**Kick-off: indoor delivery robot with four powered doors**

Our dealers supply hotels and hospitals that want meals, linen and medicines taken to a room without a member of staff walking along. We will build a closed robot that drives itself, rides the lift, opens one door for the recipient and returns to its dock. Plan for 3,000 a year.

**Load.** Two levels carry 10 kg each. Each level has two compartments of at least 15 litres, locked separately, which can be joined for a wide load. Compartments must be disinfected between trips without staff, and spilled drinks must stay away from the electrics.

**Building.** With its doors shut the robot may be 650 mm long, 520 mm wide and 1,200 mm high, and it must turn round in a 900 mm corridor. It climbs 1 in 12 ramps and crosses 10 mm door sills. It weighs no more than 52 kg empty and reaches at least 1.2 m/s.

**Energy.** It runs 12 hours on a charge at 48 V, with a mean draw of 62 W. Our dock has two contacts, 60 mm apart and 64 mm above the floor.

**People.** Someone will lean on the screen with 100 N, and the robot must not tip. A door opens within 3 seconds and pushes with no more than 10 N at its free edge. If the emergency stop is pressed or power fails, the fully laden robot stops within 1 m on the level. Staff must then still be able to push it away and reach the goods.

**Service.** A dealer's technician must be able to change a damaged side panel without taking out compartments or door mechanisms.

We are a robot assembler with a sheet-metal shop and a moulding partner. We have no cell for welding large frames, and final assembly is by hand with ordinary tools.

## Design

**Ramp, sill and sudden stop**

My piece-by-piece estimate is 58 kg empty, so I size the drive for 78 kg laden. On a 1 in 12 ramp the weight pulls back with 78 × 9.81 × sin 4.8° = 64 N. Rolling resistance at 2% adds 15 N. On 170 mm wheels that is 79 × 0.085 / 2 = 3.4 N m each.

Car-type steering would have to shunt in a 900 mm corridor. Two driven wheels near mid-length let the robot turn on the spot, and its corners then sweep a circle of about 620 mm. Four swivel castors hold it level.

With rigidly mounted drive wheels, a 10 mm sill under the castors would lift the drive off the floor. So each wheel slides 12 mm up and down on two 12 mm guide rods, pressed down by two springs with a damper between them. The springs give 2 × 1.5 N/mm × 29 mm = 87 N a side. With about 4 kg of wheel and carrier, the pair presses on the floor with some 250 N. At a friction of 0.6 that is 150 N of grip. Stiffer springs would grip better but unload the castors, which keep the body from pitching.

Between wheel and battery tray there are 88 mm, too few for an in-line motor and gearhead of this torque. A direct-drive hub motor sits inside the wheel instead. It gives 6 N m continuously and 14 N m peak, and 1,010° a second is 1.5 m/s. Its drum turns on 6001 and 6003 bearings, and the carrier runs on four linear ball bushes.

Braking through the motors would fail with the electronics. A spring-applied 5 N m brake on each wheel gives 2 × 5 / 0.085 = 118 N, or 1.5 m/s² laden. From 1.5 m/s the robot needs 0.75 m, plus about 0.15 m if the brakes take 0.1 s to fall in. With the centre of mass near 0.35 m, the stop tips the empty robot with 41 N m. Its rear castors lift at about 49.

**A frame from flat sheet**

A welded tube frame would suit the loads but not our shop, so the frame is cut, bent and screwed. A 3 mm steel base plate and a 3 mm deck stand 153 mm apart on six pillars, with wheels, battery and power board between them. On the deck stand 2 mm side frames and a rear panel, which carry two 3 mm aluminium shelves and the head.

A castor that hits a sill would bend the deck alone. A 3 mm stay therefore ties each front castor's box to the base plate, and the rear panel has a foot behind each rear one.

At 3,000 a year moulds are justified for the visible covers. Most are 3 mm PC-ABS, and the skirts, compartments and thresholds are ABS. Pegs and bosses behind show faces stay near 0.6 of the wall at their roots to limit sink marks. The motor drums and covers are die-cast and then turned. The 6,000 wheel carriers a year are milled from bar.

**Four doors without a visible hinge**

One wide leaf per level would open both compartments at once, and drawers would lose width to their slides. I use two leaves per level, and a divider that slides out. Each leaf hangs on two cranked 4 mm stainless arms that reach round the side shell's edge. The arms swing in a guard inside the compartment, so a load cannot block them. That leaves about 19 litres per compartment.

A worm gear motor turns the arms' shaft and holds the leaf where it stands. At 48° a second, 90° takes 1.9 s. The gearbox bears 2 N m, and a 20 N tug at the leaf's edge, 0.28 m out, would put 5.6 N m into it. A slip clutch set to 1.3 N m protects it and limits the push at the edge to 1.3 / 0.236 = 5.5 N at worst, at the upper leaf's top corner.

Spring-shot bolts lock the leaves. UVC lamps disinfect the compartments, and their current runs through a transistor that each door's lock must switch on. Foam lips close the gaps at the meeting edges and at the band. A foam seal and two kerbs lead a spill out over the threshold.

**Seeing, stopping and wiring**

A lidar on top would look over low obstacles. Mine scans about 222 mm above the floor through a 35 mm slot, whose V-shaped rear wall leaves it roughly 270° of view. Depth cameras in the nose and between the doors cover what lies ahead above and below that plane, and a bumper with two switches is the last resort.

The robot backs on to its dock, and behind it the lidar is blind over about 90°. Two ultrasonic sensors in the lower rear cover watch there, and the controller holds reversing to 0.3 m/s. The brakes then stop the laden robot in 0.3² / (2 × 1.5) = 0.03 m, plus 0.03 m for their delay.

The 48 V, 18 Ah battery feeds a power board. One contact of the stop button cuts the wheels' relay. The other cuts the door supply and the line that enables the wheel drives and their brakes. Behind a rear hatch, one knob lifts both brakes and a keyed one draws all four bolts, both by cable and without power.

Motor leads pass through the hollow axles and hang in loops for the suspension's travel. The main harness climbs between the rear panel and the compartments.

**Building and opening it up**

The base plate is fitted first, then the wheels on their rods, the deck, frames, shelves and head. Compartments and door drives go in and are wired while the sides are open. Side shells, nose, computer, screen, dividers, locks and leaves follow, then the rear covers and skirts. The battery comes last, from below on to a blind-mate plug. Final assembly takes only hex keys, screwdrivers and spanners.

To change a lower side shell, the technician removes skirts, rear covers and nose, and one screw behind the open door. With the door shut again, the shell pulls off its grommets. An upper shell lies under the lower one's edge, so the lower one comes off first.

**Against the brief**

- Size: met, at 553 × 459 × 1,084 mm including the bumper, within 650 × 520 × 1,200. With both leaves open it is about 800 mm wide.
- Turning in 900 mm: met, at about 620 mm.
- Riding the lift: to be tested. The router has a lift radio, which each building's lift must answer.
- Mass: missed, with about 58 kg estimated against 52. The steel base plate, deck, side frames and rear panel must become thicker aluminium, with weight, stiffness and tipping worked out afresh. At 52 kg the empty robot's rear castors lift at 49 − 6 × 9.81 × 0.145 = 40 N m, and a sudden stop gives 41, so the castors must stand further apart.
- Payload, 10 kg a level: to be tested. I expect the upper threshold to sink 0.7 to 1 mm towards the lower doors, which have a 2.5 mm gap. Their foam lips fill all but 0.1 mm of it, so the test must also show that the doors still move freely.
- Compartments: met, about 19 litres each for the 15 asked, and separately locked. They join, but the divider's floor channel stands 12 mm proud, so a wide tray needs feet or a mat, still to be drawn.
- Speed: met, 1.5 m/s against 1.2.
- Ramp: met, 3.4 N m needed of 6. At full droop the wheels still grip with about 108 N against 79.
- 10 mm sill: missed from rest. With hard castors the grip suffices for about 5 mm, so the robot must take higher sills rolling, which is to be tested. Stopped against one, it checks behind, backs off and takes a run. At 0.5 m/s it carries 78 × 0.5² / 2 = 9.8 J laden, and lifting the front castors 10 mm takes (78 × 9.81 − 250) / 2 × 0.01 = 2.6 J, besides what the knock costs. Where there is no room for a run the miss stays open, and larger castors have to be worked out.
- Stop within 1 m: about 0.9 m calculated, to be tested. Down a 1 in 12 ramp the controller holds the speed to about 1.1 m/s.
- 48 V and 12 hours: 864 Wh / 62 W = 13.9 hours with a new pack. An aged one falls short below 12 × 62 / 864 = 86% of its capacity; how soon that comes is a question for its maker. The mean of 62 W is to be tested. With the brakes held at full voltage, electronics, lamps, fans and brakes alone would take about 65 W while driving. The drive boards therefore halve the brakes' voltage once they have lifted, which saves 2 × 10 × 3/4 = 15 W and leaves about 50 W before the motors.
- Dock contacts: met, 60 mm apart and 64 mm high.
- Leaning on the screen: met as to falling over. At the screen's rear edge the push tips with about 35 N m. The front castors lift at about 36, and the robot falls over only at about 67, or 60 at 52 kg. But at 52 kg those castors lift at 36 − 6 × 9.81 × 0.12 = 29, which the longer castor base must cure too.
- Doors: met, about 2.1 s of 3 with the bolt, and under 6 N of 10.
- Moving it without power: met. One knob lifts both brakes, and it then rolls with about 15 N on the level.
- Opening it without power: not shown. The keyed knob draws the bolts and the clutches slip at under 6 N, but the flush leaves give fingers no sure hold. Each needs a pull.
- Disinfection dose, light leakage and spills: to be tested.
- Side panel change: met, with compartments and door drives left in place.

Some further weaknesses remain. The only stop button is at the back of the neck, so the need for one within reach of someone pinned in front is missed. The swinging leaves and the screen fill the front; a place for a second button, its mount and leads that put its contacts in series with the first one's have to be worked out. The two rear sensors look out from only one height, 144 mm above the floor, and how well they see legs, low things and the corners is to be tested. A battery change means raising the robot or laying it down, so each dealer gets a padded tilting cradle. Two people strap the robot in and lay it on its back, with 58 × 9.81 × 0.35 / 1.0 = 199 N between them at the head, and nobody works beneath it. With 150 N on an open leaf, I expect its edge to sink about 12 mm, which also needs a test.

**Too heavy, and one stop button short**

Neither the thicker aluminium nor the second stop button is in the model that follows. Its release waits for both, for the larger castors and their longer base, the leaves' pulls and the wide tray's feet or mat, for the tests of the sill, of the rear sensors and of all else named above, and for the dealers' cradles.

design.py (build123d, millimetres) builds the pieces and their assembly, and ends with product, the parts list, where each made piece names the folder of its shop programs. Part 1 of 5:

FILE: design.py
"""Four-door indoor delivery robot on a two-wheel base. x is forward, y to its left, z up."""

import math
from collections import defaultdict, namedtuple
from functools import cache

from build123d import *


# ---------------------------------------------------------------- skin
WALL = 3
SEAM = 0.6
DOOR_GAP = 3
LAP, LAP_PLAY = 4, 0.2  # the half laps under the waist and rear seams
DRAFT = 0.6
CORNER_R, RIB_ROOT_R = WALL / 2, 1  # inside corners of the mouldings: between walls, and at the roots of ribs that take knocks
SHUT_OFF = 5  # the lean of faces where a mould's halves shut on each other
FULL = 4.2  # fullness of the plan's corners: 2 is an ellipse
# Rows: height, rear x, front x, half width.
HULL = [(10, -267, 263, 221), (100, -270, 268, 224), (170, -273, 270, 226), (260, -274, 267, 227), (380, -272, 261, 227), (475, -267, 255, 226),
        (570, -261, 248, 225), (720, -251, 238, 222), (800, -245, 232, 219), (850, -240, 226, 217), (890, -230, 216, 213), (925, -210, 203, 209),
        (975, -174, 175, 201), (1010, -149, 154, 195), (1036, -138, 139, 190), (1060, -132, 125, 184), (1072, -124, 118, 180), (1083, -111, 112, 176),
        (1100, -84, 102, 169)]
NOSE = [(40, -268, 263, 222), (100, -270, 268, 224), (160, -273, 273, 226), (188, -273, 271, 226), (200, -273, 268, 226), (207, -273, 264, 224), (213, -273, 258, 220)]
NECK = [(836, -241, 228, 218), (850, -240, 226, 217), (859, -234, 224, 214), (866, -221, 222, 208), (875, -206, 220, 202), (888, -196, 217, 198),
        (920, -183, 205, 193), (967, -164, 180, 188), (1007, -147, 156, 186), (1050, -129, 131, 181)]
SKIRT = [(14, -262, 262, 218), (26, -271, 270, 227), (38, -274, 273, 229), (56, -275, 273, 229.5), (110, -275, 273, 229)]
BUMPER = [(15, -261, 262, 215), (23, -270, 271, 224), (29, -275, 276, 229), (39, -277, 278, 231), (48, -275, 277, 230), (55, -270, 272, 225)]
COVE = 55  # length over which the neck's recess runs out into the side shells

# Seams and edges seen from the side, as (x, z).
SKIRT_FOOT, SLOT_LOW, SLOT_HIGH, SLOT_END = 26, 207, 242, -42
WAIST, BAND_TOP, SHOULDER, DOOR_TOP = 571, 592, 849, 945
BAND_FOOT = WAIST - 0.5
REAR_SEAM = [(-190, 60), (-195, 144), (-197, 300), (-194, WAIST), (-190, 720), (-186, SHOULDER)]
NOSE_SEAM = [(172, 60), (150, 74), (138, 95), (132, 144), (128, SLOT_LOW)]
DOOR_SEAM = [(127, 225), (117, 422), (109, 580), (103, 690), (99, 795), (102, 831), (110, 855), (125, 880), (140, 908), (145, 932), (144, DOOR_TOP), (139, 960)]
BROW_SEAM = [(144, DOOR_TOP), (138, 959), (124, 974)]
NECK_SEAM = [(-52, SHOULDER), (-24, 851), (3, 857), (29, 871), (53, 898), (74, 926), (83, 946), (77, 962), (57, 977)]
SKIRT_REAR_END, SKIRT_FRONT_END, SKIRT_TOP = -189, 165, 52
SKIRT_REAR_RISE = [(SKIRT_REAR_END, 71), (-180, 69), (-167, 58), (-148, SKIRT_TOP)]
SKIRT_FRONT_RISE = [(133, SKIRT_TOP), (152, 57), (SKIRT_FRONT_END, 65)]
SKIRT_REAR_TOP = [(SKIRT_REAR_END, 71), (-220, 71), (-246, 76), (-257, 86), (-263, 96)]
SKIRT_FRONT_TOP = [(SKIRT_FRONT_END, 65), (195, 66), (220, 67), (238, 70), (250, 79), (255, 87)]
LENS_REAR_TOP = [(-193, 70), (-203, 80), (-221, 88), (-258, 93)]
LENS_FRONT_TOP = [(169, 66), (186, 78), (213, 84), (252, 86)]
LENS_FOOT, LENS_PULL = 60, 60
LENS_DEPTH, LENS_MARGIN = 4, 2  # each lens lies behind its window, so that nose and rear cover slide off over it
DOOR_BEVEL, DOOR_BEVEL_DEPTH, DOOR_PULL, DOOR_SPLIT = 16, 2, 60, 2.4

# The head has a frame of its own: s runs down the sloping top, h stands square to it, and h = 0 is the bezel's seam.
HEAD_SLOPE, HEAD_Z = 24, 1033
HEAD = Plane((0, 0, HEAD_Z), x_dir=(math.cos(math.radians(HEAD_SLOPE)), 0, -math.sin(math.radians(HEAD_SLOPE))),
             z_dir=(math.sin(math.radians(HEAD_SLOPE)), 0, math.cos(math.radians(HEAD_SLOPE))))
TOP_H, TOP_REAR, TOP_FRONT, TOP_HALF = 25.5, -67, 170, 168
LIGHT_HIGH, LIGHT_LOW, LIGHT_BACK = -24, -52, -130  # its edges at the back; they close in by the draft
LIGHT_END = [(30, -25.7), (26, -35), (12, -45), (-12, -50.8)]
RIM_HALF = 100  # the head rim's seams
GLASS_S, GLASS_L, GLASS_W, GLASS_R = 51, 190, 290, 18
GLASS_T, SCREEN_CASE, SCREEN_BACK, SCREEN_FEET, SCREEN_TAPE, LEDGE_T = 2, (170, 276), 12, (156, 230), 0.8, 2
SKY_S, SKY_D, SKY_BARREL = -88, 36, 34
STOP_H, STOP_WELL, STOP_WELL_D, STOP_HOLE = -85, -101, 51, 16.5
LOUVRE_Y, LOUVRE_H, LOUVRE_L, LOUVRE_PITCH, LOUVRES, LOUVRE_R = 95, -130, 76, 5.4, 12, 12
GRILLE_Y, GRILLE_Z, GRILLE_D, GRILLE_PITCH, GRILLE_SLOTS = 132, (505, 770), 37, 4.2, 9
DUCT_TIP, DUCT_D, DUCT_WALL = -198.5, 40, 1  # from each fan to its grille
HATCH = [(-38, 309), (38, 309), (46, 389), (0, 408), (-46, 389)]  # (y, z)
COVER_SCREWS, COVER_FOOT = [(y, z) for y in (-180, 180) for z in (317, 552)], 64
SKIRT_SCREW_X, SKIRT_SCREW_Z = (-173, 152), 42
WEDGE_TIP, WEDGE_ANGLE, EYE_Y, EYE_Z, EYE_D = 130, 37, 163, 224, 18
LIDAR_X, LIDAR_D = 196, 62
NOSE_WINDOW_Z, NOSE_WINDOW_W, NOSE_WINDOW_H = 184, 190, 26
SONAR_Y, REAR_SONAR_Y, SONAR_Z, SONAR_D = 80, 60, 144, 16

# ---------------------------------------------------------------- chassis
PLATE_T, SHEET_T, SHELF_T, HEAD_T, HINGE_T = 3, 2, 3, 3, 4  # each is bent to an inner radius of its own thickness
BASE_Z, DECK_Z = 31, 187  # upper faces
FRAME_Y, FRAME_REAR, FRAME_FRONT, FRAME_TOP = 190, -184, 30, 900  # inner faces, front face of the door flange
TIERS = (268, BAND_TOP)  # floors
SHELF_DROP = 12  # from a floor to its shelf's upper face
FRONT_BRACKET_X, FRONT_BRACKET_Y = 234, 140
REAR_BRACKET_X, REAR_BRACKET_Y = -240, 125
SIDE_BRACKET_Y = 210
END_SCREW_Z, NOSE_SCREW_Y, NOSE_SCREW_Z, NOSE_PEG_Z = 64, 13, 72, 160
NOSE_LAP = (6, 40, 185)  # the tongues of its top under the slot's floor: their length, and from y to y
BUMPER_LAND = (25, 28.5)  # between these heights its inside stands upright, so that its lower edge is blunt
BUMPER_Z, BUMPER_SEAT, BUMPER_TRAVEL, BUMPER_POST_Y, BASE_FRONT = 41, 252, 4, 100, 250
LAMP_PITCH, LAMP_Z = 40, 72
LAMP_FRONT, LAMP_REAR = (205, 179.5), (-216, 173.5)  # middle of each lamp board's face
SHELL_PEGS = ([(-150, 225), (-150, 540), (-10, 540), (-10, 345)], [(-150, 615), (-150, 812), (-10, 700), (-10, 812)])  # lower, upper
SHELL_PADS, SHELL_PAD_Z, FINGER_Z, FINGER_L = [(-35, 0), (70, 105)], 197, (105, 170), 7  # under the lidar's slot, pads bear on the frame and fingers reach behind the nose
SHELF_PAD, SHELF_PAD_DROP, BROW_PAD, BROW_PAD_Z = (50, 98), 4, (62, 92), 890  # near the doors, pads bear on the shelves' lips and on the top of the frame
SHELL_TAB_Z, SHELL_TAB_W, SHELL_TAB_T, SHELL_TAB_TIP = 268, 16, 1.6, 196  # each shell's tab on its door post; z from the floor
UPPER_COVER_PEGS = [(y, z) for y in (-175, 175) for z in (690, 815)]
SERVICE_X, HATCH_MAGNET_Y, HATCH_MAGNET_Z = -250, 28, 355
RELEASE_Y, RELEASE_Z, RELEASE_L, RELEASE_PULL = 25, 335, 24, 10  # behind the hatch: the brakes' knob on the left, the doors' on the right
SLOT_FEET = [(72, -62), (72, 62), (27, -120), (27, 120)]
SLOT_ROOF_SCREWS = [(x, side * y) for x, y in ((30, 150), (100, 60), (185, 110)) for side in (-1, 1)]
SILL_SCREWS = [(x, side * y) for x, y in ((135, 160), (190, 70)) for side in (-1, 1)]
BAND_EYE_W, BAND_EYE_TOP, BAND_EYE_TILT = 92, 587, 30
LINER_BACK, LINER_RIM, LINER_HALF, LINER_HIGH, LINER_WALL, LINER_R, LINER_BACK_R = -150, 110, 186, 300, 2.5, 30, 24
LINER_STUB = (FRAME_REAR, 0, LINER_HIGH / 2 + 10)  # the sprue is cut off here, before a window of the rear panel
LINER_SCREWS = [(side * y, z) for side in (-1, 1) for y, z in ((145, 60), (104, 222))]  # z from the floor
SILL_SEAL, SEAL_GAP, SEAL_HALF, KERB_H, KERB_END = 3, 2.1, LINER_HALF - LINER_R, 6, 210  # a foam strip and two kerbs lead a spill out over the sill
UVC_Y, UVC_Z, UVC_SCREW_Y = 30, 255, 55
DIVIDER_T, DIVIDER_BACK_OFF, GRIP, GRIP_Z = 4, 8, (12, 40), 268
RAIL, RAIL_FROM, RAIL_TO, GROOVE_H, GROOVE_BACK_OFF = (8, 12, 1.5), -120, (LINER_RIM - 0.5, 203), 10, 16  # the divider's channel: width, height, wall; its ends on floor and roof

# Head bracket and what is screwed to it, as (y, h) on its back and (s, y) on its roof
BRACKET_BACK, BRACKET_ROOF, BRACKET_FRONT, BRACKET_HALF = -100, -4, 176, 124
NECK_SCREWS = [(-80, -72), (80, -72), (-35, -160), (35, -160)]
RIM_SCREWS = [(-70, -15), (70, -15)]
LIGHT_SCREWS = [(y, -29.5) for y in (-105, -35, 35, 105)]
LIGHT_RAIL, LIGHT_RAIL_H = [(BRACKET_BACK, 147), (-62, 174), (14, 179)], (-46, -25)  # its inner face as (s, y), and its edges
STRIP_H, STRIP_W, STRIP_T, BOARD_T = -40, 10, 2, 1.6
BEZEL_PEGS, BEZEL_SCREWS = [[(s, y) for y in (-85, 85)] for s in (-54, 163)]
ROOF_WINDOW = (-40, 135, -105, 105)
EAR_S, EAR_H, BRACKET_EAR = -10, -18, 166

# ---------------------------------------------------------------- doors
HINGE_X, HINGE_Y, DOOR_SWING = 70, 203, 90
ARM_LOW, ARM_HIGH = 145, 245  # outer faces of the two arms, from the floor; trays and boxes stand below them
ARM_MIDDLE = (ARM_LOW + ARM_HIGH) / 2
WEB_X, WEB_Y, WEB_W, WEB_OUT = 152, 190, 38, (13, 0)  # middle of the face that the door is screwed to; the lower tier's arms reach further
DOOR_SCREW_T, DOOR_SCREW_Z = (-11, 14, 39), (ARM_MIDDLE - 32, ARM_MIDDLE + 32)
DOOR_RIB_Z, LATTICE_ANGLES, LATTICE_Z, LATTICE_DEPTH = (30, 275), (46, 33, 20, 6), (40, 117, ARM_MIDDLE, 262), (13, 11)  # the ribs inside a leaf
LIP_FROM, LIP_SUNK, LIP_PLAY = 135, 1, 0.1
LOCKS = [(186, 118, TIERS[1] - SHELF_DROP - SHELF_T), (154, 115.5, FRAME_TOP)]  # the ceiling over each tier's left keeper
BOLT_DROP, BOLT_D, BOLT_STROKE, LOCK_SCREWS = 17, 6, 8.5, [(-26, -16), (-26, 16)]
KEEPER_T, KEEPER_H, KEEPER_HOLE, KEEPER_TIP, KEEPER_FOOT, KEEPER_MAGNET = 3, 18, 9, 11, 42, 9.6
KEEPER_SCREW_T, KEEPER_SCREW_Z, LOCK_CABLE_DROP = (13, 23), (-4, 4), 3.2
BUFFER_AT = (KEEPER_T / 2, -KEEPER_TIP - 11.6)

# Bosses and pegs: outside diameter at the tip, and the hole. What stands on the back of a show face is 0.6 of the wall thick at its root.
BOSS, BOSS_DRAFT, LINER_BOSS = (5.5, 2.6), 0.5, (6.4, 2.6)  # for 2.9 tapping screws
PEG, PEG_L, PEG_GROMMET, TALL_RIB = (8.3, 6.3), 4.5, (8, 12, 15), 1.1  # PEG_L: past the sheet's face; the grommet's bore, hole and flange
INSERT_D = 6  # over the knurl of the bumper's M5 heat-set inserts
STUD_SEAT, STUD_Y, STUD_HEAD, STUD_T, STUD_L, STUD_RELIEF, STUD_ROOT = -272, 30, 20, 3, 16, 3, 2.3  # charging studs

# ---------------------------------------------------------------- running gear
AXLE_X, WHEEL_D, TYRE_W, RIM_Y = 6, 170, 42, 160.5  # RIM_Y: the drum's inner face
AXLE_Z = WHEEL_D / 2
# Hub motor, along its axle from the drum's inner face outward
DRUM_R, DRUM_BORE, DRUM_W, DRUM_END, FLANGE_R, FLANGE_T, COVER_T, COVER_PCD = 68.5, 65, 40.5, 3, 75, 5, 3, 143
CAST_DRAFT, TYRE_TAPER, MAGNETS, STATOR_R = 3.5, 1, (8, 30), 59
INNER_BEARING, OUTER_BEARING = (17, 35, 10, 22.8), (12, 28, 8, 17.1)  # 6003 and 6001: bore, outside, width, inner ring's outside
INNER_BEARING_AT, OUTER_BEARING_AT = -6, 29
COVER_SEAT, DRUM_SEAT = INNER_BEARING[1] - 0.02, OUTER_BEARING[1] - 0.02  # N7, as the outer rings turn
TYRE_BOND, TYRE_ROOM = 0.05, (35, 156, 206)  # the deck's window over each tyre: half length, from y, to y
WAVE_GAP, WAVE_WASHER = 0.6, (12.3, 16, 0.2, 0.8)  # behind the 6001's inner ring; bore, outside, strip, height
AXLE_STEPS = [(16.98, -58), (22, 4), (20.03, 14.5), (16, 27), (11.98, OUTER_BEARING_AT - WAVE_GAP), (0, 36.5)]  # diameter, from; the inner rings slide on
AXLE_FLATS, AXLE_FLATS_END, AXLE_BORE, AXLE_PORT = 14, -25, 8, 9.2
BRAKE_D, BRAKE_L, BRAKE_SCREWS, BRAKE_LUG = 84, 18.5, (18, 32), (16, 46)  # its screws beside and above the axle; the lug's length, and its cable's height
BRAKE_HUB, BRAKE_HUB_T, BRAKE_PCD, BRAKE_PAD = (43.2, 50, 80, 14), 2, 72, (7, 3)  # bore, sleeve, flange, length; the cover's pad for its screws: width, height
# Suspension
GUIDE_Y, GUIDE_PITCH, GUIDE_D, TRAVEL = 119, 80, 12, 12
GUIDE_SEAT, GUIDE_SLOT, GUIDE_SPIGOT = 9, (10, 9.1), (8.97, 2.5)  # each rear rod stands in reamed holes; the front one finds its place in slots
CARRIER_L, CARRIER_W, CARRIER_H, CARRIER_Z = 110, 30, 80, 50
CLAMP_L, CLAMP_T, CLAMP_PITCH, CLAMP_TAP, CLAMP_GAP = 50, 5, 32, 18, 0.2
CARRIER_SLOT, STOP_TUBE = (17.2, AXLE_Z + AXLE_FLATS / 2 - CARRIER_Z), (21, 11.6)
CARRIER_RECESS = (CLAMP_L + 2, CARRIER_SLOT[1] - AXLE_FLATS + CLAMP_GAP)
GUIDE_BUSH, DOOR_BUSH = (GUIDE_D, 21, 30), (8, 10, 5.5, 15)  # LM12UU, and a plain bush: bore, outside, length, flange
WHEEL_SPRING = dict(wire=2, outer=28, active_coils=6, free_length=83)  # 1.5 N/mm, 44 N as fitted, 26 N at full droop
DAMPER_D, DAMPER_SUNK, DAMPER_HIGH, DAMPER_ROD, DAMPER_TAP = 12, 25, 30, (4, 62), 27  # M12 x 1; how far it lies in the carrier and stands above it
BUMPER_SPRING = dict(wire=0.8, outer=9.5, active_coils=6, free_length=23)
PILLAR_D, PILLAR_TAP = 14, 16
PILLARS, POSTS = [(-222, 75), (-66, 100), (108, 165)], [(35, 45)]
CASTORS = [(-140, 140), (165, 70)]
CASTOR_D, CASTOR_W, CASTOR_H, CASTOR_TRAIL, CASTOR_PLATE, CASTOR_HOLES, CASTOR_ROOM = 75, 25, 104, 20, 60, 46, 122
CASTOR_BOX, CASTOR_BOX_L, CASTOR_BOX_WALL = 80, 62, 5
CASTOR_BOX_Z = CASTOR_H + CASTOR_BOX / 2
STAY_FOOT, STAY_FLANGE, STAY_KNEE, STAY_SCREW = (72, 114), 26, 62, (9, 16)  # a front castor's stay: its foot from x to x; z of its knee; its screws from the foot's ends and heel
UNDER_DECK, POST_L = DECK_Z - PLATE_T, TIERS[0] - SHELF_DROP - SHELF_T - DECK_Z

# ---------------------------------------------------------------- frame and electrics
BATTERY_X, BATTERY, BATTERY_PAD, BATTERY_PAD_X = -7, (180, 140, 146), (50, 40, 15), (-60, 40)
TRAY_LIP, TRAY_EAR, TRAY_EAR_W = 25, (76.5, 84), 24
COUPLER_AT, COUPLER, COUPLER_IN, COUPLER_HIGH, COUPLER_PITCH = (-60, 52), (34, 14), 10, 20, 46  # the battery's blind-mate plug, in the deck
POWER_BOARD_AT, POWER_BOARD = (-172, 0), (132, 132)
BASE_BOARD_AT, BASE_BOARD, BOARD_MARGIN, STANDOFF = (-60, 0), (96, 70), 5, 8
DRIVE_BOARD_Y, DRIVE_BOARD_Z, DRIVE_BOARD = 120, 378, (96, 104)
DOOR_BOARD_Z, DOOR_BOARD, LAMP_BOARD = 500, (130, 90), (52, 12)
DECK_GROMMETS = [(6, 86), (-176, 16), (-150, 45), (-205, 50), (-78, 141)]
RISER_X, RISER_PITCH, RISER_HOLDERS = -172, 10, (310, 480, 724)
FRAME_FEET, FRAME_FOOT_Y, FRAME_FLANGE, FRAME_WINDOW = [-135, -85, 60], 204, 22, (-132, -60, 25, 215)
PANEL_SCREW_X, PANEL_SCREW_Z, PANEL_FOOT, PANEL_TOP = -170, [215, 400, 620, 810], 195, 830
PANEL_FEET_X, PANEL_FEET_Y, PANEL_FEET_END = -198, (110, 160), 10  # the screws in each foot of the rear panel, and from them to its ends
SHELF_REAR, SHELF_FRONT, SHELF_LIP, SHELF_SCREWS = -158, 212, 18.5, [(x, 11.5) for x in (-135, -60, 10)]  # heights from its upper face
SHELF_HALF, SHELF_FRONT_R = FRAME_Y - 2 * SHELF_T, 70  # of its flat
BRACE_W, BRACE_T, BRACE_REAR = 17, 6, 40  # under the upper shelf's front edge
BRACE_SCREW_X, BRACE_SCREW_ANGLE, BRACE_SCREW_Y = (50, 95, 140), 30, (100, 50)  # along its leg, corner and front, out of the way of the band's wells
HEAD_SCREW_X, HEAD_SCREW_Z, HEAD_LIP = [10, 104], 888.5, (-38, 116)
HEAD_FRONT, HEAD_FLANGE, HEAD_TAB_W, HEAD_TAB_SCREWS = 170, (130, 24), 30, [(y, 821) for y in (-69, 69)]
MOTOR_FACE, LUG_LOW, LUG_HIGH = 33, ARM_LOW - 1 - HINGE_T, ARM_HIGH + 1.4 + HINGE_T  # heights from the floor; the lugs' outer faces
LUG_SCREWS, LUG_FRONT, LUG_W, OPEN_STOP, OPEN_STOP_D = (14, 32), 29.5, 17, 24, 7
POST_BAR, POST_ENDS, DRIVE_SCREWS, DRIVE_FLANGE, BRACKET_SCREWS = 16, (42, 275), (82, ARM_MIDDLE, 256), (74, 264), (52, 64)
GEAR_MOTOR_HOLES, GEAR_MOTOR_TAGS, MOTOR_NOTCH = [(x, y) for x in (-25, 8) for y in (-9, 9)], (-70.5, 0, -12.5), (3, 12, 29)
CLUTCH_D, CLUTCH_FOOT, CLUTCH_L, CLUTCH_HUB, CLUTCH_SCREW = 26, 38, 32, (16, 8), 4
CLUTCH_GAP = 0.5  # between the hub's collar and the housing, which bears on the hub's end
CLUTCH_TORQUE = 1.3  # N m: over the motor's rated 1, under the 2 that its gearbox bears
COUPLING_D, TENON, DISC_T = 18, (5, 3), 8  # an Oldham coupling: the clutch's tenon, a slotted disc and the door's hub
HUB_FOOT, HUB_L, HUB_BORE, HUB_STEP, SET_SCREW, HUB_MAGNET = CLUTCH_FOOT + CLUTCH_L + DISC_T + 0.3, 20, 8, 7, 13.5, 4
MAGNET_POCKET, MAGNET_ANGLES = 2.2, (180 - DOOR_SWING / 2, 180 + DOOR_SWING / 2)
HALL_Z = HUB_FOOT + HUB_MAGNET
HALL_SCREWS, HALL_BASE = (HALL_Z - 10, HALL_Z + 10), 3
SHAFT_D, SHAFT_L, SHAFT_FLAT, SHAFT_FLAT_AT = 7.92, ARM_HIGH + 7 - HUB_FOOT - HUB_STEP, 12, 3
CRANK_IN, CRANK_OUT, CRANK_LEG, CRANK_BACK = 55, 77, -82, -22
GUARD_WALL, GUARD_FLANGE, GUARD_L, GUARD_HALF = 2, 7, (88, 46), (58, 56.5)  # lengths and half heights at its foot and its crown
FAN_PITCH, SERVICE_Z, SERVICE_HALF, SERVICE_SCREWS = 32, (322, 385), 45, [(y, z) for y in (-57, 57) for z in (337, 373)]
MAIN_SWITCH_Z, SOCKET_Z = 370, 342
SWITCH_X, SWITCH_HOLES = 242.2, 9.5  # the bumper takes the levers from 11.8 to 7.8 off the holes' line; they trip between 9.6 and 8
DROP_SENSORS, DROP_PITCH = [(240, 45), (-250, 80)], 22
LIDAR_EAR, NOSE_EYE_SCREW, BAND_EYE_SCREW = (7, 38), (222, 70), (203, 25)
SENSOR_EAR_T = 6  # lidar and nose camera are screwed from below, through the front castors' openings
LINER_PADS = [(60, 90, 10), (-35, 90, 11)]  # x, y, height
SKY_SEAT, SKY_SCREW_Y, SPEAKER_PITCH = -80, 21, 42
BRACKET_FEET = [(x, y) for x in (-152, 121) for y in (-58, 58)]
COMPUTER_AT, COMPUTER, ROUTER_AT, ROUTER, CASE_FLANGE = (25, -36), (100, 130, 36), (25, 68), (90, 70, 22), 10

# Where each plug stands on its board
POWER_PLUGS = {"battery": (58, -6), "left drive": (32, 57), "right drive": (48, 57), "socket": (50, -24), "dock": (50, -42), "main switch": (8, -8), "head": (-58, 36),
               "stop": (-12, 38), "left bus": (-42, 38), "right bus": (-27, 38), "gauge": (4, 7), "doors": (-56, -36), "base": (-41, -38),
               "left drop sensor": (-60, 20), "right drop sensor": (-60, -20), "left sonar": (-60, 7), "right sonar": (-60, -7)}
DRIVE_PLUGS = {"supply": (-42, -3), "bus": (-42, -33), "phases": (41, -1), "feedback": (42, -29), "brake": (42, 26)}
BASE_PLUGS = {"supply": (-42, 6.5), "door bus": (-42, -6), "lidar": (42, 0),
              **{f"{name} {use}": (x, side * y) for side, name in ((1, "left"), (-1, "right")) for use, x, y in (
                  ("sonar", 42, 14), ("drop sensor", 33, 6.5), ("bumper switch", 33, 17.5), ("front lamp", 33, 27.5), ("eye", 20, 30), ("rear lamp", -42, 18))}}
DOOR_PLUGS = {"supply": (0, -38), "base bus": (-22, -39), "head bus": (-22, 39), "lower UVC": (28, -39), "upper UVC": (32, 39), "light": (-6, 39),
              **{f"{tier} {name} {use}": (-side * x, way * y) for side, name in ((1, "left"), (-1, "right")) for way, tier in ((-1, "lower"), (1, "upper"))
                 for use, x, y in (("door", 60, 8), ("switch", 60, 24), ("fan", 46, 39), ("lock", 47, 29.5))}}
LAMP_PLUG = (0, 0.3)


# ================================================================ modelling aids
Moulding = namedtuple("Moulding", "outer room keep cuts slides slide_ways", defaults=((), (), ()))
X, Y, Z = Vector(1, 0, 0), Vector(0, 1, 0), Vector(0, 0, 1)
ON_FLOOR = (Align.CENTER, Align.CENTER, Align.MIN)
FAR = 400


def heading(angle):
    return Vector(math.cos(math.radians(angle)), math.sin(math.radians(angle)), 0)


def tangent(angle):
    return math.tan(math.radians(angle))


def steps(first, last, pitch):
    count = round(abs(last - first) / pitch)
    return [first + (last - first) * k / count for k in range(count + 1)]


def row_at(rows, z):
    """The row at height z, on fair curves through the given rows that never overshoot them."""
    k = max(0, min(len(rows) - 2, sum(r[0] <= z for r in rows) - 1))
    rate = lambda a, i: (rows[a + 1][i] - rows[a][i]) / (rows[a + 1][0] - rows[a][0])

    def slope(a, i):
        p, q = rate(max(a - 1, 0), i), rate(min(a, len(rows) - 2), i)
        return 2 * p * q / (p + q) if p * q > 0 else 0

    h = rows[k + 1][0] - rows[k][0]
    t = (z - rows[k][0]) / h
    return [(1 + 2 * t) * (1 - t) ** 2 * rows[k][i] + t * (1 - t) ** 2 * h * slope(k, i) + t * t * (3 - 2 * t) * rows[k + 1][i] + t * t * (t - 1) * h * slope(k + 1, i)
            for i in range(1, len(rows[0]))]


def seam_x(seam, z):
    return row_at([(b, a) for a, b in seam], z)[0]


def full_circle(angle, fullness):
    c, s = math.cos(math.radians(angle)), math.sin(math.radians(angle))
    r = (abs(c) ** fullness + abs(s) ** fullness) ** (-1 / fullness)
    return r * c, r * s


def skin_point(rows, angle, z):
    """The point of a body at height z: angle 0 is its front, 90 its left side, 180 its back."""
    rear, front, half = row_at(rows, z)
    u, v = full_circle(angle, FULL)
    return Vector((rear + front) / 2 + u * (front - rear) / 2, v * half, z)


def half_width(x, z):
    rear, front, half = row_at(HULL, z)
    return half * max(1 - abs((2 * x - rear - front) / (front - rear)) ** FULL, 0) ** (1 / FULL)


def sunk(surface, a, z, depth):
    """The point of surface(a, z) that lies depth under it."""
    normal = (surface(a + 0.2, z) - surface(a - 0.2, z)).cross(surface(a, z + 2) - surface(a, z - 2)).normalized()
    return surface(a, z) - normal * depth


def lofted(surface, angles, heights, depth=0.0, closing=lambda points: []):
    """A solid lofted through level sections of a surface, each a spline that straight lines close."""
    sections = []
    for z in heights:
        points = [sunk(surface, a, z, depth) for a in angles]
        if z in (heights[0], heights[-1]):
            points = [Vector(p.X, p.Y, z) for p in points]
        corners = [points[-1], *closing(points), points[0]]
        sections.append(Wire([Edge.make_spline(points, parameters=list(range(len(points)))), *(Edge.make_line(a, b) for a, b in zip(corners, corners[1:]))]))
    return Solid.make_loft(sections)


def body(rows, angles, heights, depth=0.0):
    return lofted(lambda a, z: skin_point(rows, a, z), steps(*angles, 6), heights, depth)


def outline(*runs):
    """A face from runs of points, joined by straight lines; a run of three or more is a spline."""
    with BuildSketch(mode=Mode.PRIVATE) as sketch:
        with BuildLine():
            for run, following in zip(runs, runs[1:] + runs[:1]):
                if len(run) > 1:
                    (Spline if len(run) > 2 else Line)(*run)
                if math.dist(run[-1], following[0]) > 1e-6:
                    Line(run[-1], following[0])
        make_face()
    return sketch.sketch.face()


def rounded(points, radius):
    """A polygon with rounded corners."""
    with BuildSketch(mode=Mode.PRIVATE) as sketch:
        add(outline(*[[p] for p in points]))
        fillet(sketch.vertices(), radius)
    return sketch.sketch.face()


def across(face, y0=-FAR, y1=FAR):
    """A side view (x, z), extruded across the robot."""
    return Solid.extrude(Plane.XZ.offset(-y0) * face, Y * (y1 - y0))


def along(face, x0, x1):
    """An end view (y, z), extruded along the robot."""
    return Solid.extrude(Plane.YZ.offset(x0) * face, X * (x1 - x0))


def block(x0, x1, y0, y1, z0, z1):
    return Solid.make_box(x1 - x0, y1 - y0, z1 - z0, Plane((x0, y0, z0)))


def beside(points, gap):
    """The run of points moved by gap to its left."""
    moved = []
    for k, (x, z) in enumerate(points):
        (ax, az), (bx, bz) = points[max(k - 1, 0)], points[min(k + 1, len(points) - 1)]
        length = math.hypot(bx - ax, bz - az)
        moved.append((x - gap * (bz - az) / length, z + gap * (bx - ax) / length))
    return moved


def seam_run(seam, z0, z1, shift=0.0):
    return [(seam_x(seam, z) + shift, z) for z in steps(z0, z1, 18)]


def head_point(s, y, h):
    return HEAD.from_local_coords((s, y, h))


def head_xz(s, h):
    return head_point(s, 0, h).X, head_point(s, 0, h).Z


def pin(at, way, d, length, draft=0.0):
    """A round pin from at along way, d across at its start; it grows by its draft."""
    plane = Plane(Vector(at), z_dir=way)
    return Solid.make_cone(d / 2, d / 2 + length * tangent(draft), length, plane) if draft else Solid.make_cylinder(d / 2, length, plane)


def collar(at, way, size=PEG, length=70, draft=DRAFT):
    """A thin tube, drafted inside and out, from its tip at, along way into the wall."""
    return pin(at, way, size[0], length, draft).cut(pin(at, way, size[1], length, -draft))


def boss(at, way, length=70):
    """A screw boss, cored down to the wall."""
    return collar(at, way, BOSS, length, BOSS_DRAFT)


def peg(seat, way, beside):
    """A hollow peg for the grommet in a sheet's face at seat, and the two ribs by which it bears on the grommet."""
    seat, way, beside = Vector(seat), Vector(way), Vector(beside)
    return [collar(seat - way * PEG_L, way), *[rib(*[seat + way * 2 + beside * side * reach for reach in (3.8, 7.8)], way, 60, TALL_RIB) for side in (-1, 1)]]


def screw_nest(at, run, way, columns, rows):
    """Screw bosses in columns along run and rows along z, tied to a box by ribs."""
    spot = lambda t, z: Vector(at) + run * t + Z * z
    ribs = [(spot(a + 2.2, z), spot(b - 2.2, z)) for a, b in zip(columns, columns[1:]) for z in rows]
    ribs += [(spot(t, a + 2.2), spot(t, b - 2.2)) for a, b in zip(rows, rows[1:]) for t in columns]
    return [boss(spot(t, z), way) for t in columns for z in rows] + [rib(a, b, way, tip=1.3) for a, b in ribs]


def well(at, way, d=9, length=80):
    """The sunk seat of a screw from outside: the boss for the room, and the counterbore and hole that the cavity forms."""
    seat = Vector(at) + Vector(way) * WALL
    return pin(at, way, d + 4, length, DRAFT), pin(seat, way, d, length, DRAFT).fuse(pin(Vector(at) - Vector(way), way, 4.5, WALL + 2))


def reaching(keep, tips, way):
    """A cover's outline, with room for the bosses that stand out past its rim."""
    return keep.fuse(*[pin(Vector(tip) - Vector(way) * 2, way, 17, 22) for tip in tips])


def rib(a, b, way, length=40, tip=1.4):
    """A drafted rib whose edge runs from a to b, standing along way into the wall."""
    a, b, way = Vector(a), Vector(b), Vector(way)
    run = (b - a).normalized()
    side = run.cross(way).normalized()
    faces = [[a + way * h - run * g + side * (tip / 2 + g), b + way * h + run * g + side * (tip / 2 + g),
              b + way * h + run * g - side * (tip / 2 + g), a + way * h - run * g - side * (tip / 2 + g)] for h, g in ((0, 0), (length, length * tangent(DRAFT)))]
    return Solid.make_loft([Wire.make_polygon(corners) for corners in faces], ruled=True)


def tongued(skin, zone):
    """A cover's outer body, less the outer half of its wall in the zone. skin(depth) is its body."""
    return skin(0).cut(zone.cut(skin((WALL + LAP_PLAY) / 2)))


def rebated(skin, zone):
    """A cover's room, with the inner half of its wall in the zone."""
    return skin(WALL).fuse(zone & skin((WALL - LAP_PLAY) / 2))


def eased(shape, way, radius):
    """The shape with a fillet on the rim of its far face along way."""
    face = shape.faces().sort_by(Axis((0, 0, 0), way))[-1]
    return shape.solid().fillet(radius, face.edges().sort_by(SortBy.LENGTH)[-1:])


def blended(shape, radius, *joined):
    """The shape with a fillet along the edges in which the solids that it was made of meet."""
    return shape.solid().fillet(radius, new_edges(*joined, combined=shape))


def fused(base, solids, radius):
    """Solids that stand on a base, with a fillet round their feet."""
    return blended(base.fuse(*solids), radius, base, *solids)


def spared(room, solid, radius):
    """A cover's room, less a solid that stands on its wall with a fillet round its foot."""
    return blended(room.cut(solid), radius, room, solid)


def moulded(shape):
    """A cover: its outer body, trimmed to its outline, hollowed by its room, less its windows."""
    with BuildPart() as cover:
        add(shape.outer)
        add(shape.keep, mode=Mode.INTERSECT)
        add(shape.room, mode=Mode.SUBTRACT)
        if shape.cuts or shape.slides:
            add([*shape.cuts, *shape.slides], mode=Mode.SUBTRACT)
    return cover.part


def right_hand(left):
    with BuildPart() as right:
        add(left)
        mirror(about=Plane.XZ, mode=Mode.REPLACE)
    return right.part


def both_sides(points):
    return [(x, side * y) for x, y in points for side in (-1, 1)]


# ================================================================ covers
FRONT, LEFT, BACK = (-102, 102), (-6, 186), (78, 282)
LOW_ROWS, HIGH_ROWS, HEAD_ROWS = steps(20, 620, 40), steps(532, 1096, 12), steps(940, 1096, 6)
GAP = SEAM / 2
SHELL_Y, SHELL_HEM, PANEL_BACK = FRAME_Y + SHEET_T, SKIRT_TOP - 4, FRAME_REAR - SHEET_T


def side_rib(a, b):
    """A rib inside a side shell from (x, z) to (x, z), 8 high at its ends."""
    return rib(*[(x, half_width(x, z) - WALL - 8, z) for x, z in (a, b)], Y)


def past_rear_seam(way, shift, z0, z1):
    """All that lies behind (-1) or before (1) the rear seam, moved forward by shift."""
    return across(outline(seam_run(REAR_SEAM, z0, z1, shift), [(way * FAR, z1)], [(way * FAR, z0)]))


def level_zone(z0, z1):
    return block(-FAR, FAR, -FAR, FAR, z0, z1)


def shell_tab(tier):
    """The middle of the tab that lies on the door post's front."""
    return Vector(FRAME_FRONT + POST_BAR + SHELL_TAB_T / 2, HINGE_Y, TIERS[tier] + SHELL_TAB_Z)


def shell_fixings(tier):
    """Four pegs, the tab, and a pad on the shelf's lip."""
    tab = rib(*[shell_tab(tier) + Vector(0, SHELL_TAB_TIP - HINGE_Y, k * SHELL_TAB_W / 2) for k in (-1, 1)], Y, tip=1.28)
    pad = rib(*[(x, FRAME_Y, TIERS[tier] - SHELF_PAD_DROP) for x in SHELF_PAD], Y, tip=TALL_RIB)
    return [tab, pad, *[solid for x, z in SHELL_PEGS[tier] for solid in peg((x, SHELL_Y, z), Y, Z)]]


def drilled_shell(shape, tier):
    with BuildPart() as shell:
        add(moulded(shape))
        holes(4.5, [shell_tab(tier)], X, 2)
    return shell.part


def lower_shell_shape():
    """Its rear edge lies under the rear cover, its hem behind the skirt, and its top edge over the upper shell's tongue."""
    skin = lambda depth: body(HULL, LEFT, LOW_ROWS, depth)
    slot = across(rounded([(SLOT_END, SLOT_LOW), (FAR, SLOT_LOW), (FAR, SLOT_HIGH), (SLOT_END, SLOT_HIGH)], 9))
    keep = across(outline(seam_run(REAR_SEAM, WAIST - GAP, 60, -LAP), [(-160, 52)], [(-150, SHELL_HEM)], [(135, SHELL_HEM)], [(140, 52)],
                          beside(NOSE_SEAM, GAP)[:-1] + [(128 - GAP, SLOT_LOW + 8)], seam_run(DOOR_SEAM, SLOT_HIGH - 8, WAIST - GAP)), 150).cut(slot)
    ribs = [side_rib((x, 262), (x, 555)) for x in (-120, -45)] + [side_rib((-135, z), (10, z)) for z in (400, 480)] + [side_rib((-125, 120), (110, 120))]
    ribs += [rib(*[(x, SHELL_Y, SHELL_PAD_Z) for x in pad], Y, tip=TALL_RIB) for pad in SHELL_PADS]
    tips = [(x := seam_x(NOSE_SEAM, z) + FINGER_L, half_width(x, z) - WALL - GAP, z) for z in FINGER_Z]
    fingers = [rib((x - 3 * FINGER_L, y - 5, z), (x, y - 5, z), Y, tip=1.6) for x, y, z in tips]
    seats = [Plane.XZ.offset(-y) * outline([(x - 2 * FINGER_L, z - 3)], [(x + 2, z - 3)], [(x + 2, z + 3)], [(x - 2 * FINGER_L, z + 3)]) for x, y, z in tips]
    rebates = [Solid.extrude_taper(seat, Y * 20, -SHUT_OFF).cut(keep) for seat in seats]
    room = rebated(skin, level_zone(WAIST - LAP - SEAM, WAIST + 20)).cut(*shell_fixings(0), *ribs, *fingers)
    return Moulding(tongued(skin, past_rear_seam(-1, GAP, 50, WAIST + 20)), room,
                    keep.fuse(*[block(x - 2 * FINGER_L, x + 1, 150, FAR, z - 2, z + 2) for x, _, z in tips]), rebates)


@cache
def make_lower_shell_left():
    return drilled_shell(lower_shell_shape(), 0)


def make_lower_shell_right():
    return right_hand(make_lower_shell_left())


def light_top(s, gap):
    return head_xz(s, LIGHT_HIGH - (s - LIGHT_BACK) * tangent(DRAFT) + gap)


def light_foot(s, gap):
    return head_xz(s, LIGHT_LOW + (s - LIGHT_BACK) * tangent(DRAFT) - gap)


def neck_edge(gap):
    """The seam round the neck's recess, from the shoulder to the end of the light bar."""
    run = beside(NECK_SEAM + [head_xz(*LIGHT_END[0])], gap)
    return run[:-1] + [light_top(LIGHT_END[0][0], -gap)]


def brow_edge(gap):
    """The seam between the bezel and the side shell, from the door's top up on to the slope."""
    return [(BROW_SEAM[0][0] - gap, DOOR_TOP), *beside(BROW_SEAM, gap)[1:], head_xz(105, -gap)]


def upper_shell_shape():
    """Its tongues lie under the lower shell and the upper rear cover."""
    skin = lambda depth: body(HULL, LEFT, HIGH_ROWS, depth)
    keep = across(outline(seam_run(REAR_SEAM, SHOULDER - GAP, WAIST - LAP, -LAP), seam_run(DOOR_SEAM, WAIST - LAP, DOOR_TOP)[:-1] + brow_edge(GAP)[:1], brow_edge(GAP),
                          [head_xz(-160, -GAP)], [light_top(-160, GAP)], neck_edge(-GAP)[:0:-1] + [(NECK_SEAM[0][0], SHOULDER - GAP)]), RIM_HALF + GAP)
    ribs = [side_rib((x, 590), (x, 835)) for x in (-120, -45)] + [side_rib((-135, z), (10, z)) for z in (725, 780)]
    ribs += [rib(*[(x, SHELL_Y, BROW_PAD_Z) for x in BROW_PAD], Y, tip=TALL_RIB)]
    room = skin(WALL).cut(*shell_fixings(1), *peg(head_point(EAR_S, BRACKET_EAR, EAR_H), Y, HEAD.x_dir), *ribs)
    return Moulding(tongued(skin, past_rear_seam(-1, GAP, WAIST - 20, SHOULDER + 10).fuse(level_zone(WAIST - 60, WAIST + GAP))), room, keep)


@cache
def make_upper_shell_left():
    return drilled_shell(upper_shell_shape(), 1)


def make_upper_shell_right():
    return right_hand(make_upper_shell_left())


def grilles(z):
    """Two round grilles of fine slots."""
    slots = []
    for side in (-1, 1):
        for k in range(GRILLE_SLOTS):
            rise = (k - (GRILLE_SLOTS - 1) / 2) * GRILLE_PITCH
            slots.append(along(Pos(side * GRILLE_Y, z + rise) * SlotOverall(math.sqrt(GRILLE_D ** 2 - 4 * rise ** 2), 2, mode=Mode.PRIVATE).face(), -FAR, -215))
    return slots


def ducts(z):
    """A collar behind each grille, which leads its fan's air out and keeps fingers from the blades."""
    return [collar((DUCT_TIP, side * GRILLE_Y, z), -X, (DUCT_D + 2 * DUCT_WALL, DUCT_D)) for side in (-1, 1)]


def hatch_outline(gap):
    with BuildSketch(mode=Mode.PRIVATE) as sketch:
        add(rounded(HATCH, 14))
        offset(amount=gap)
    return sketch.sketch.face()


def lens_notch(top, gap, foot=LENS_FOOT - 30):
    """The corner lamp's opening seen from the side; its lower part lies behind the skirt."""
    way = 1 if top[0][0] > 0 else -1
    edge = beside(top, gap * way)
    return [[(edge[0][0] + way * 6, foot + 2)], edge, [(edge[-1][0] + way * gap, foot)], [(edge[-1][0] - way * 12, foot)]]


def lower_cover_shape():
    """Its edges lap over both lower shells and the upper cover, so that its four screws hold them all."""
    skin = lambda depth: body(HULL, BACK, LOW_ROWS, depth)
    keep = across(outline(seam_run(REAR_SEAM, COVER_FOOT, WAIST - GAP, -GAP), [(-FAR, WAIST - GAP)], [(-FAR, COVER_FOOT)]))
    tips = [(PANEL_BACK, y, z) for y, z in COVER_SCREWS]
    wells = [well(tip, -X) for tip in tips]
    ribs = [rib((-258, y, 110), (-258, y, 290), -X) for y in (-80, 80)] + [rib((-254, -110, 440), (-254, 110, 440), -X)]
    laps = past_rear_seam(1, -LAP - SEAM, 50, WAIST).fuse(level_zone(WAIST - LAP - SEAM, WAIST + 20))
    room = rebated(skin, laps).cut(*[w[0] for w in wells], *ribs, *ducts(GRILLE_Z[0]))
    hems = [block(-FAR, LENS_REAR_TOP[-1][0] + 2, y0, y1, 40, 90) for y0, y1 in ((-FAR, -12), (12, FAR))]  # a tongue stays between them, behind the skirt
    sonars = [pin((-255, side * REAR_SONAR_Y, SONAR_Z), -X, SONAR_D, 40) for side in (-1, 1)]
    cuts = [across(outline(*lens_notch(LENS_REAR_TOP, GAP))).fuse(*hems), along(hatch_outline(GAP), -FAR, -250), *grilles(GRILLE_Z[0]), *sonars, *[w[1] for w in wells]]
    return Moulding(skin(0), room, reaching(keep, tips, -X), cuts)


def make_lower_cover():
    return moulded(lower_cover_shape())


def upper_cover_shape():
    """It is pushed on by four pegs and laps over both upper shells; the lower cover traps its tongue."""
    skin = lambda depth: body(HULL, BACK, steps(540, 880, 20), depth)
    keep = across(outline(seam_run(REAR_SEAM, WAIST - LAP, SHOULDER - GAP, -GAP), [(-FAR, SHOULDER - GAP)], [(-FAR, WAIST - LAP)]))
    ribs = [rib((-247, y, 590), (-229, y, 835), -X) for y in (-80, 80)] + [rib((-238, -110, 710), (-238, 110, 710), -X)]
    pegs = [solid for y, z in UPPER_COVER_PEGS for solid in peg((PANEL_BACK, y, z), -X, Z)]
    room = rebated(skin, past_rear_seam(1, -LAP - SEAM, WAIST - 20, SHOULDER + 10)).cut(*pegs, *ribs, *ducts(GRILLE_Z[1]))
    return Moulding(tongued(skin, level_zone(WAIST - 60, WAIST + GAP)), room, reaching(keep, [(PANEL_BACK + PEG_L, y, z) for y, z in UPPER_COVER_PEGS], -X), grilles(GRILLE_Z[1]))


def make_upper_cover():
    return moulded(upper_cover_shape())


def hatch_shape():
    rows = steps(260, 460, 40)
    tips = [(SERVICE_X, side * HATCH_MAGNET_Y, HATCH_MAGNET_Z) for side in (-1, 1)]
    posts = [collar(tip, -X, (8.2, 5.4), 40).cut(pin(tip, -X, 6.1, 3)) for tip in tips]
    nail = pin((-FAR, 0, HATCH[3][1] + 4), X, 18, 140)  # notch for a finger nail
    return Moulding(body(HULL, BACK, rows), body(HULL, BACK, rows, WALL).cut(*posts), along(hatch_outline(-GAP), -FAR, -240), [nail])


def make_hatch():
    return moulded(hatch_shape())


def neck_point(angle, z):
    """The recessed neck, which runs out into the hull at its seam."""
    p = skin_point(NECK, angle, z)
    edge = seam_x([(-60, 836), *NECK_SEAM[1:], (16, 998), (-30, 1050)], z)
    t = min(max((p.X - edge) / COVE + 1, 0), 1)
    return Vector(p.X, p.Y + t * t * (3 - 2 * t) * (math.copysign(half_width(p.X, z), p.Y) - p.Y), z)


def light_edge(gap):
    return [light_top(LIGHT_END[0][0] + gap, -GAP), *[head_xz(s, h) for s, h in beside(LIGHT_END, gap)[1:-1]], light_foot(LIGHT_END[-1][0], gap)]

def neck_shape():
    angles, heights, back = steps(52, 308, 4), steps(837, 1047, 6), -HEAD.x_dir
    foot = [(NECK_SEAM[0][0], SHOULDER + GAP)]
    keep = across(outline(foot + neck_edge(GAP)[1:], [head_xz(-FAR, -10)], [(-FAR, SHOULDER + GAP)]))
    light = across(outline([head_xz(LIGHT_END[0][0] + GAP, 0)], light_edge(GAP), [light_foot(-FAR, GAP)], [head_xz(-FAR, 0)]))
    cup = eased(pin(head_point(STOP_WELL + 2, 0, STOP_H), back, STOP_WELL_D + 2, 50, 3), -back, CORNER_R + 2)
    room = spared(lofted(neck_point, angles, heights, WALL), cup, CORNER_R).cut(*[boss(head_point(BRACKET_BACK, y, h), back) for y, h in NECK_SCREWS])
    stop = eased(pin(head_point(STOP_WELL, 0, STOP_H), back, STOP_WELL_D - 3, 50, 3), -back, CORNER_R)
    louvres = []
    for k in range(LOUVRES):  # each field of slots has round corners
        into_corner = max(LOUVRE_R - 1.3 - min(k, LOUVRES - 1 - k) * LOUVRE_PITCH, 0)
        slot = SlotOverall(LOUVRE_L - 2 * (LOUVRE_R - math.sqrt(LOUVRE_R ** 2 - into_corner ** 2)), 2.6, mode=Mode.PRIVATE).face()
        louvres += [Solid.extrude(Plane(head_point(-90, side * LOUVRE_Y, LOUVRE_H + (k - (LOUVRES - 1) / 2) * LOUVRE_PITCH), Y, back) * slot, back * 50) for side in (-1, 1)]
    return Moulding(lofted(neck_point, angles, heights), room, keep, [light, stop, *louvres])


def make_neck():
    moulding = moulded(neck_shape())
    with BuildPart() as neck:
        add(moulding)
        add(pin(head_point(STOP_WELL + 4, 0, STOP_H), -HEAD.x_dir, STOP_HOLE, 6), mode=Mode.SUBTRACT)
    return neck.part


def light_bar_shape():
    keep = across(outline(light_edge(-GAP), [light_foot(-FAR, -GAP)], [light_top(-FAR, -GAP)]))
    bosses = [boss(head_point(BRACKET_BACK - SHEET_T, y, h), -HEAD.x_dir) for y, h in LIGHT_SCREWS]
    return Moulding(body(HULL, (48, 312), HEAD_ROWS), body(HULL, (48, 312), HEAD_ROWS, WALL).cut(*bosses), keep)


def make_light_bar():
    return moulded(light_bar_shape())


def head_rim_shape():
    with BuildSketch(Plane(head_point(LIGHT_BACK - 10, 0, LIGHT_HIGH / 2), Y, HEAD.x_dir), mode=Mode.PRIVATE) as end:
        Rectangle(2 * RIM_HALF - SEAM, -LIGHT_HIGH - SEAM)
    keep = Solid.extrude_taper(end.sketch.face(), HEAD.x_dir * 50, DRAFT)
    room = body(HULL, BACK, HEAD_ROWS, WALL).cut(*[boss(head_point(BRACKET_BACK, y, h), -HEAD.x_dir) for y, h in RIM_SCREWS])
    return Moulding(body(HULL, BACK, HEAD_ROWS), room, keep)


def make_head_rim():
    return moulded(head_rim_shape())


def hull_cut(h, depth):
    """The hull's outline in the head's plane at h, less depth."""
    points = []
    for angle in steps(0, 360, 7.5)[:-1]:
        way, (inside, outside) = heading(angle), (0, 300)
        for _ in range(24):
            r = (inside + outside) / 2
            p = head_point(GLASS_S + way.X * r * 0.85, way.Y * r, h)
            inside, outside = (r, outside) if abs(p.Y) < half_width(p.X, p.Z) else (inside, r)
        points.append(Vector(GLASS_S + way.X * r * 0.85, way.Y * r, h))
    normals = [(b - a).cross(Z).normalized() for a, b in zip(points[-1:] + points, points[1:] + points[:1])]
    return [p - n * depth for p, n in zip(points, normals)]


def bezel_top(h, depth):
    half = (TOP_FRONT - TOP_REAR) / 2
    return [Vector(TOP_REAR + half + u * (half - depth), v * (TOP_HALF - depth), h) for u, v in (full_circle(angle, 5) for angle in steps(0, 360, 7.5)[:-1])]


def glass_plan(margin):
    return window(GLASS_S - GLASS_L / 2 - margin, GLASS_S + GLASS_L / 2 + margin, -GLASS_W / 2 - margin, GLASS_W / 2 + margin, GLASS_R + margin)


def screen_plan(margin):
    length, width = (size / 2 + margin for size in SCREEN_CASE)
    return window(GLASS_S - length, GLASS_S + length, -width, width)


def bezel_shape():
    rim = lambda points: HEAD * Wire([Edge.make_spline(points, periodic=True, parameters=list(range(len(points) + 1)))])
    outer = [rim(points) for points in (hull_cut(-30, 0), hull_cut(2, 0), bezel_top(TOP_H, 0))]
    foot, crease, crown = hull_cut(-31, WALL + 0.6), hull_cut(1, WALL + 1), bezel_top(TOP_H - WALL, 1)
    toward = lambda row, other: [p + (q - p).normalized() * CORNER_R for p, q in zip(row, other)]  # chamfers fill both inside corners
    inner = [rim(points) for points in (foot, toward(crease, foot), toward(crease, crown), toward(crown, crease), bezel_top(TOP_H - WALL, 1 + CORNER_R))]
    tips = [head_point(s, y, BRACKET_ROOF) for s, y in BEZEL_SCREWS]
    seats = [head_point(s, y, BRACKET_ROOF) for s, y in BEZEL_PEGS]
    pegs = [solid for seat in seats for solid in peg(seat, HEAD.z_dir, Y)]
    bed = TOP_H - GLASS_T - SCREEN_TAPE  # the ledge that the screen's glass is bonded to
    ledge, recess, opening = (HEAD * upright(face, h, TOP_H + 10) for face, h in (
        (glass_plan(GAP + LEDGE_T), bed - LEDGE_T), (glass_plan(GAP), bed), (screen_plan(0.5), bed - 6)))
    room = spared(Solid.make_loft(inner, ruled=True), ledge, LEDGE_T / 2).cut(*[boss(tip, HEAD.z_dir) for tip in tips], *pegs)
    sill = DOOR_TOP + 2
    keep = across(outline([head_xz(-FAR, GAP)], brow_edge(-GAP)[:0:-1] + [(BROW_SEAM[0][0] + GAP, sill)], [(FAR, sill)], [(FAR, 1200)], [(-FAR, 1300)]))
    return Moulding(Solid.make_loft(outer, ruled=True), room, reaching(keep, tips + [seat - HEAD.z_dir * PEG_L for seat in seats], HEAD.z_dir),
                    [eased(recess, -HEAD.z_dir, LEDGE_T / 2).fuse(opening), pin(head_point(SKY_S, 0, 0), HEAD.z_dir, SKY_D, 40)])


def make_bezel():
    return moulded(bezel_shape())


def door_body(heights, depth):
    """The hull from the middle of the front to the door's crease, then the bevel down to its edge."""
    def point(a, z):
        rear, front = row_at(HULL, z)[:2]
        crease = seam_x(DOOR_SEAM, z) + DOOR_GAP + DOOR_BEVEL
        last = math.degrees(math.atan2(half_width(crease, z) / row_at(HULL, z)[2], (2 * crease - rear - front) / (front - rear)))
        return skin_point(HULL, -18 + (last + 18) * a / 16, z)

    def bevel(points):
        crease, run = points[-1], DOOR_BEVEL + 10
        rise = half_width(crease.X - DOOR_BEVEL, crease.Z) - half_width(crease.X, crease.Z) - DOOR_BEVEL_DEPTH
        return [crease + Vector(-run, rise * run / DOOR_BEVEL, 0), Vector(-40, 170, crease.Z), Vector(-40, -90, points[0].Z)]

    return lofted(point, range(17), heights, depth, bevel)


def lock_place(tier, side):
    """On the ceiling over a keeper: x is the way that the bolt shoots, and side * y the way that the leaf opens."""
    x, y, z = LOCKS[tier]
    return Plane((x, side * y, z), x_dir=heading(side * (DOOR_PULL - 90)), z_dir=Z)


def door_span(tier):
    """A leaf's lower and upper edge, and the heights of its sections."""
    low, high = ((SLOT_HIGH, WAIST - 3), (BAND_TOP + 3, DOOR_TOP))[tier]
    return low, high, (steps(low - 30, high + 30, 48), steps(low - 30, high + 12, 14))[tier]


def door_web(tier):
    """The middle of the face that a left leaf is screwed to, in plan."""
    return Vector(WEB_X, WEB_Y) + heading(DOOR_PULL) * WEB_OUT[tier]


def door_shape(tier):
    """Ribs lead from each hinge screw up and down the leaf, and a lattice keeps it from twisting."""
    low, high, heights = door_span(tier)
    way, run, floor = heading(DOOR_PULL), heading(DOOR_PULL - 90), TIERS[tier]
    web = door_web(tier) + Z * floor
    keep = across(outline(seam_run(DOOR_SEAM, low, high, DOOR_GAP), [(FAR, high)], [(FAR, low)]), DOOR_SPLIT / 2)
    nests = screw_nest(web, run, way, DOOR_SCREW_T, DOOR_SCREW_Z)
    nests += screw_nest(lock_place(tier, 1).from_local_coords((0, KEEPER_FOOT, -BOLT_DROP)), run, way, KEEPER_SCREW_T, KEEPER_SCREW_Z)
    ribs = [rib(web + way + run * t + Z * (z + k * 2.2), web + way * 7 + run * t + Z * end, way) for t in DOOR_SCREW_T for z, k, end in zip(DOOR_SCREW_Z, (-1, 1), DOOR_RIB_Z)]
    nodes = {(i, k): sunk(lambda a, z: skin_point(HULL, a, z), angle, floor + z, LATTICE_DEPTH[tier]) for i, angle in enumerate(LATTICE_ANGLES) for k, z in enumerate(LATTICE_Z) if (i + k) % 2 == 0}
    diagonals = [(a, nodes[i + 1, k + j]) for (i, k), a in nodes.items() for j in (-1, 1) if (i + 1, k + j) in nodes]
    ribs += [rib(a - (past := (b - a).normalized() * 1.5), b + past, way) for a, b in diagonals]
    return Moulding(door_body(heights, 0), door_body(heights, WALL).cut(*nests, *ribs), keep)


@cache
def make_lower_door_left():
    return moulded(door_shape(0))


def make_lower_door_right():
    return right_hand(make_lower_door_left())


@cache
def make_upper_door_left():
    return moulded(door_shape(1))


def make_upper_door_right():
    return right_hand(make_upper_door_left())


@cache
def door_lip(tier):
    """A soft strip along a left leaf's meeting edge and its edge at the band: the two gaps that the UVC could shine through"""
    low, high, heights = door_span(tier)
    level = ((high, BAND_FOOT - LIP_PLAY), (BAND_TOP + LIP_PLAY, low))[tier]
    with BuildPart() as lip:
        add([block(LIP_FROM, FAR, 0, DOOR_SPLIT / 2, low, high), block(LIP_FROM, FAR, 0, FAR, *level)])
        add(door_body(heights, LIP_SUNK), mode=Mode.INTERSECT)
        add(door_body(heights, WALL), mode=Mode.SUBTRACT)
    return lip.part


def threshold_shape(floor, depth, foot):
    """The front of a tier's floor, with a wall that hangs down behind or between the doors, the divider's groove, and a kerb on each side of the liner."""
    wells = [well((x, y, floor - SHELF_DROP), Z, 8.6, 20) for x, y in SILL_SCREWS]
    plan = lambda z, inset: Wire([spline := Edge.make_spline([p for a in steps(*FRONT, 6) if (p := sunk(lambda a, z: skin_point(HULL, a, z), a, floor - 10, inset))
                                                              and (p := Vector(p.X, p.Y, z))]), Edge.make_line(spline @ 1, spline @ 0)])
    taper, back = 50 * tangent(1.5), LINER_RIM + SEAM
    outer = Solid.make_loft([plan(floor - 50, depth - taper + 0.5), plan(floor, depth + 0.5)], ruled=True)
    groove = [rib(*[(x, side * (RAIL[0] - RAIL[2]) / 2, floor + GROOVE_H) for x in (back + 3, row_at(HULL, floor)[1] - GROOVE_BACK_OFF)], -Z, GROOVE_H + 1, RAIL[2]) for side in (-1, 1)]
    kerbs = [rib(*[(back + 1.1, side * y, floor + KERB_H) for y in (SEAL_HALF + 0.5, KERB_END)], -Z, KERB_H + 1, 1.6) for side in (-1, 1)]
    room = Solid.make_loft([plan(floor - 50 - WALL, depth + WALL - taper + 0.5), plan(floor - WALL, depth + WALL + 0.5)], ruled=True)
    room = eased(room, Z, CORNER_R).cut(*[w[0] for w in wells])
    keep = across(outline([(back + (floor - foot) * tangent(SHUT_OFF), foot)], [(FAR, foot)], [(FAR, floor + 20)], [(back, floor + 20)], [(back, floor)]))
    keep = keep.cut(block(0, LINER_RIM + SEAL_GAP, -SEAL_HALF, SEAL_HALF, 0, 2 * FAR))
    return Moulding(outer.fuse(*groove, *kerbs), room, keep, [w[1] for w in wells])


def band_shape():
    return threshold_shape(TIERS[1], 0, BAND_FOOT)._replace(slides=[block(232, FAR, -BAND_EYE_W / 2, BAND_EYE_W / 2, WAIST + 2, BAND_EYE_TOP)], slide_ways=[X])


def make_band():
    return moulded(band_shape())


def sill_shape():
    return threshold_shape(TIERS[0], 8, SLOT_HIGH + 4)


def make_sill():
    return moulded(sill_shape())


def nose_window(gap):
    w, h, z = NOSE_WINDOW_W / 2 - gap, NOSE_WINDOW_H / 2 - gap, NOSE_WINDOW_Z
    return rounded([(12 - w, z - h), (w - 12, z - h), (w, z + h), (-w, z + h)], 5 - gap)


def nose_laps(play):
    length, near, far = NOSE_LAP
    return [block(NOSE_SEAM[-1][0] - length - 3 * play, NOSE_SEAM[-1][0] + length, *sorted((side * (near - 3 * play), side * (far + 3 * play))), SLOT_LOW - 6, SLOT_LOW - WALL / 2 + play)
            for side in (-1, 1)]
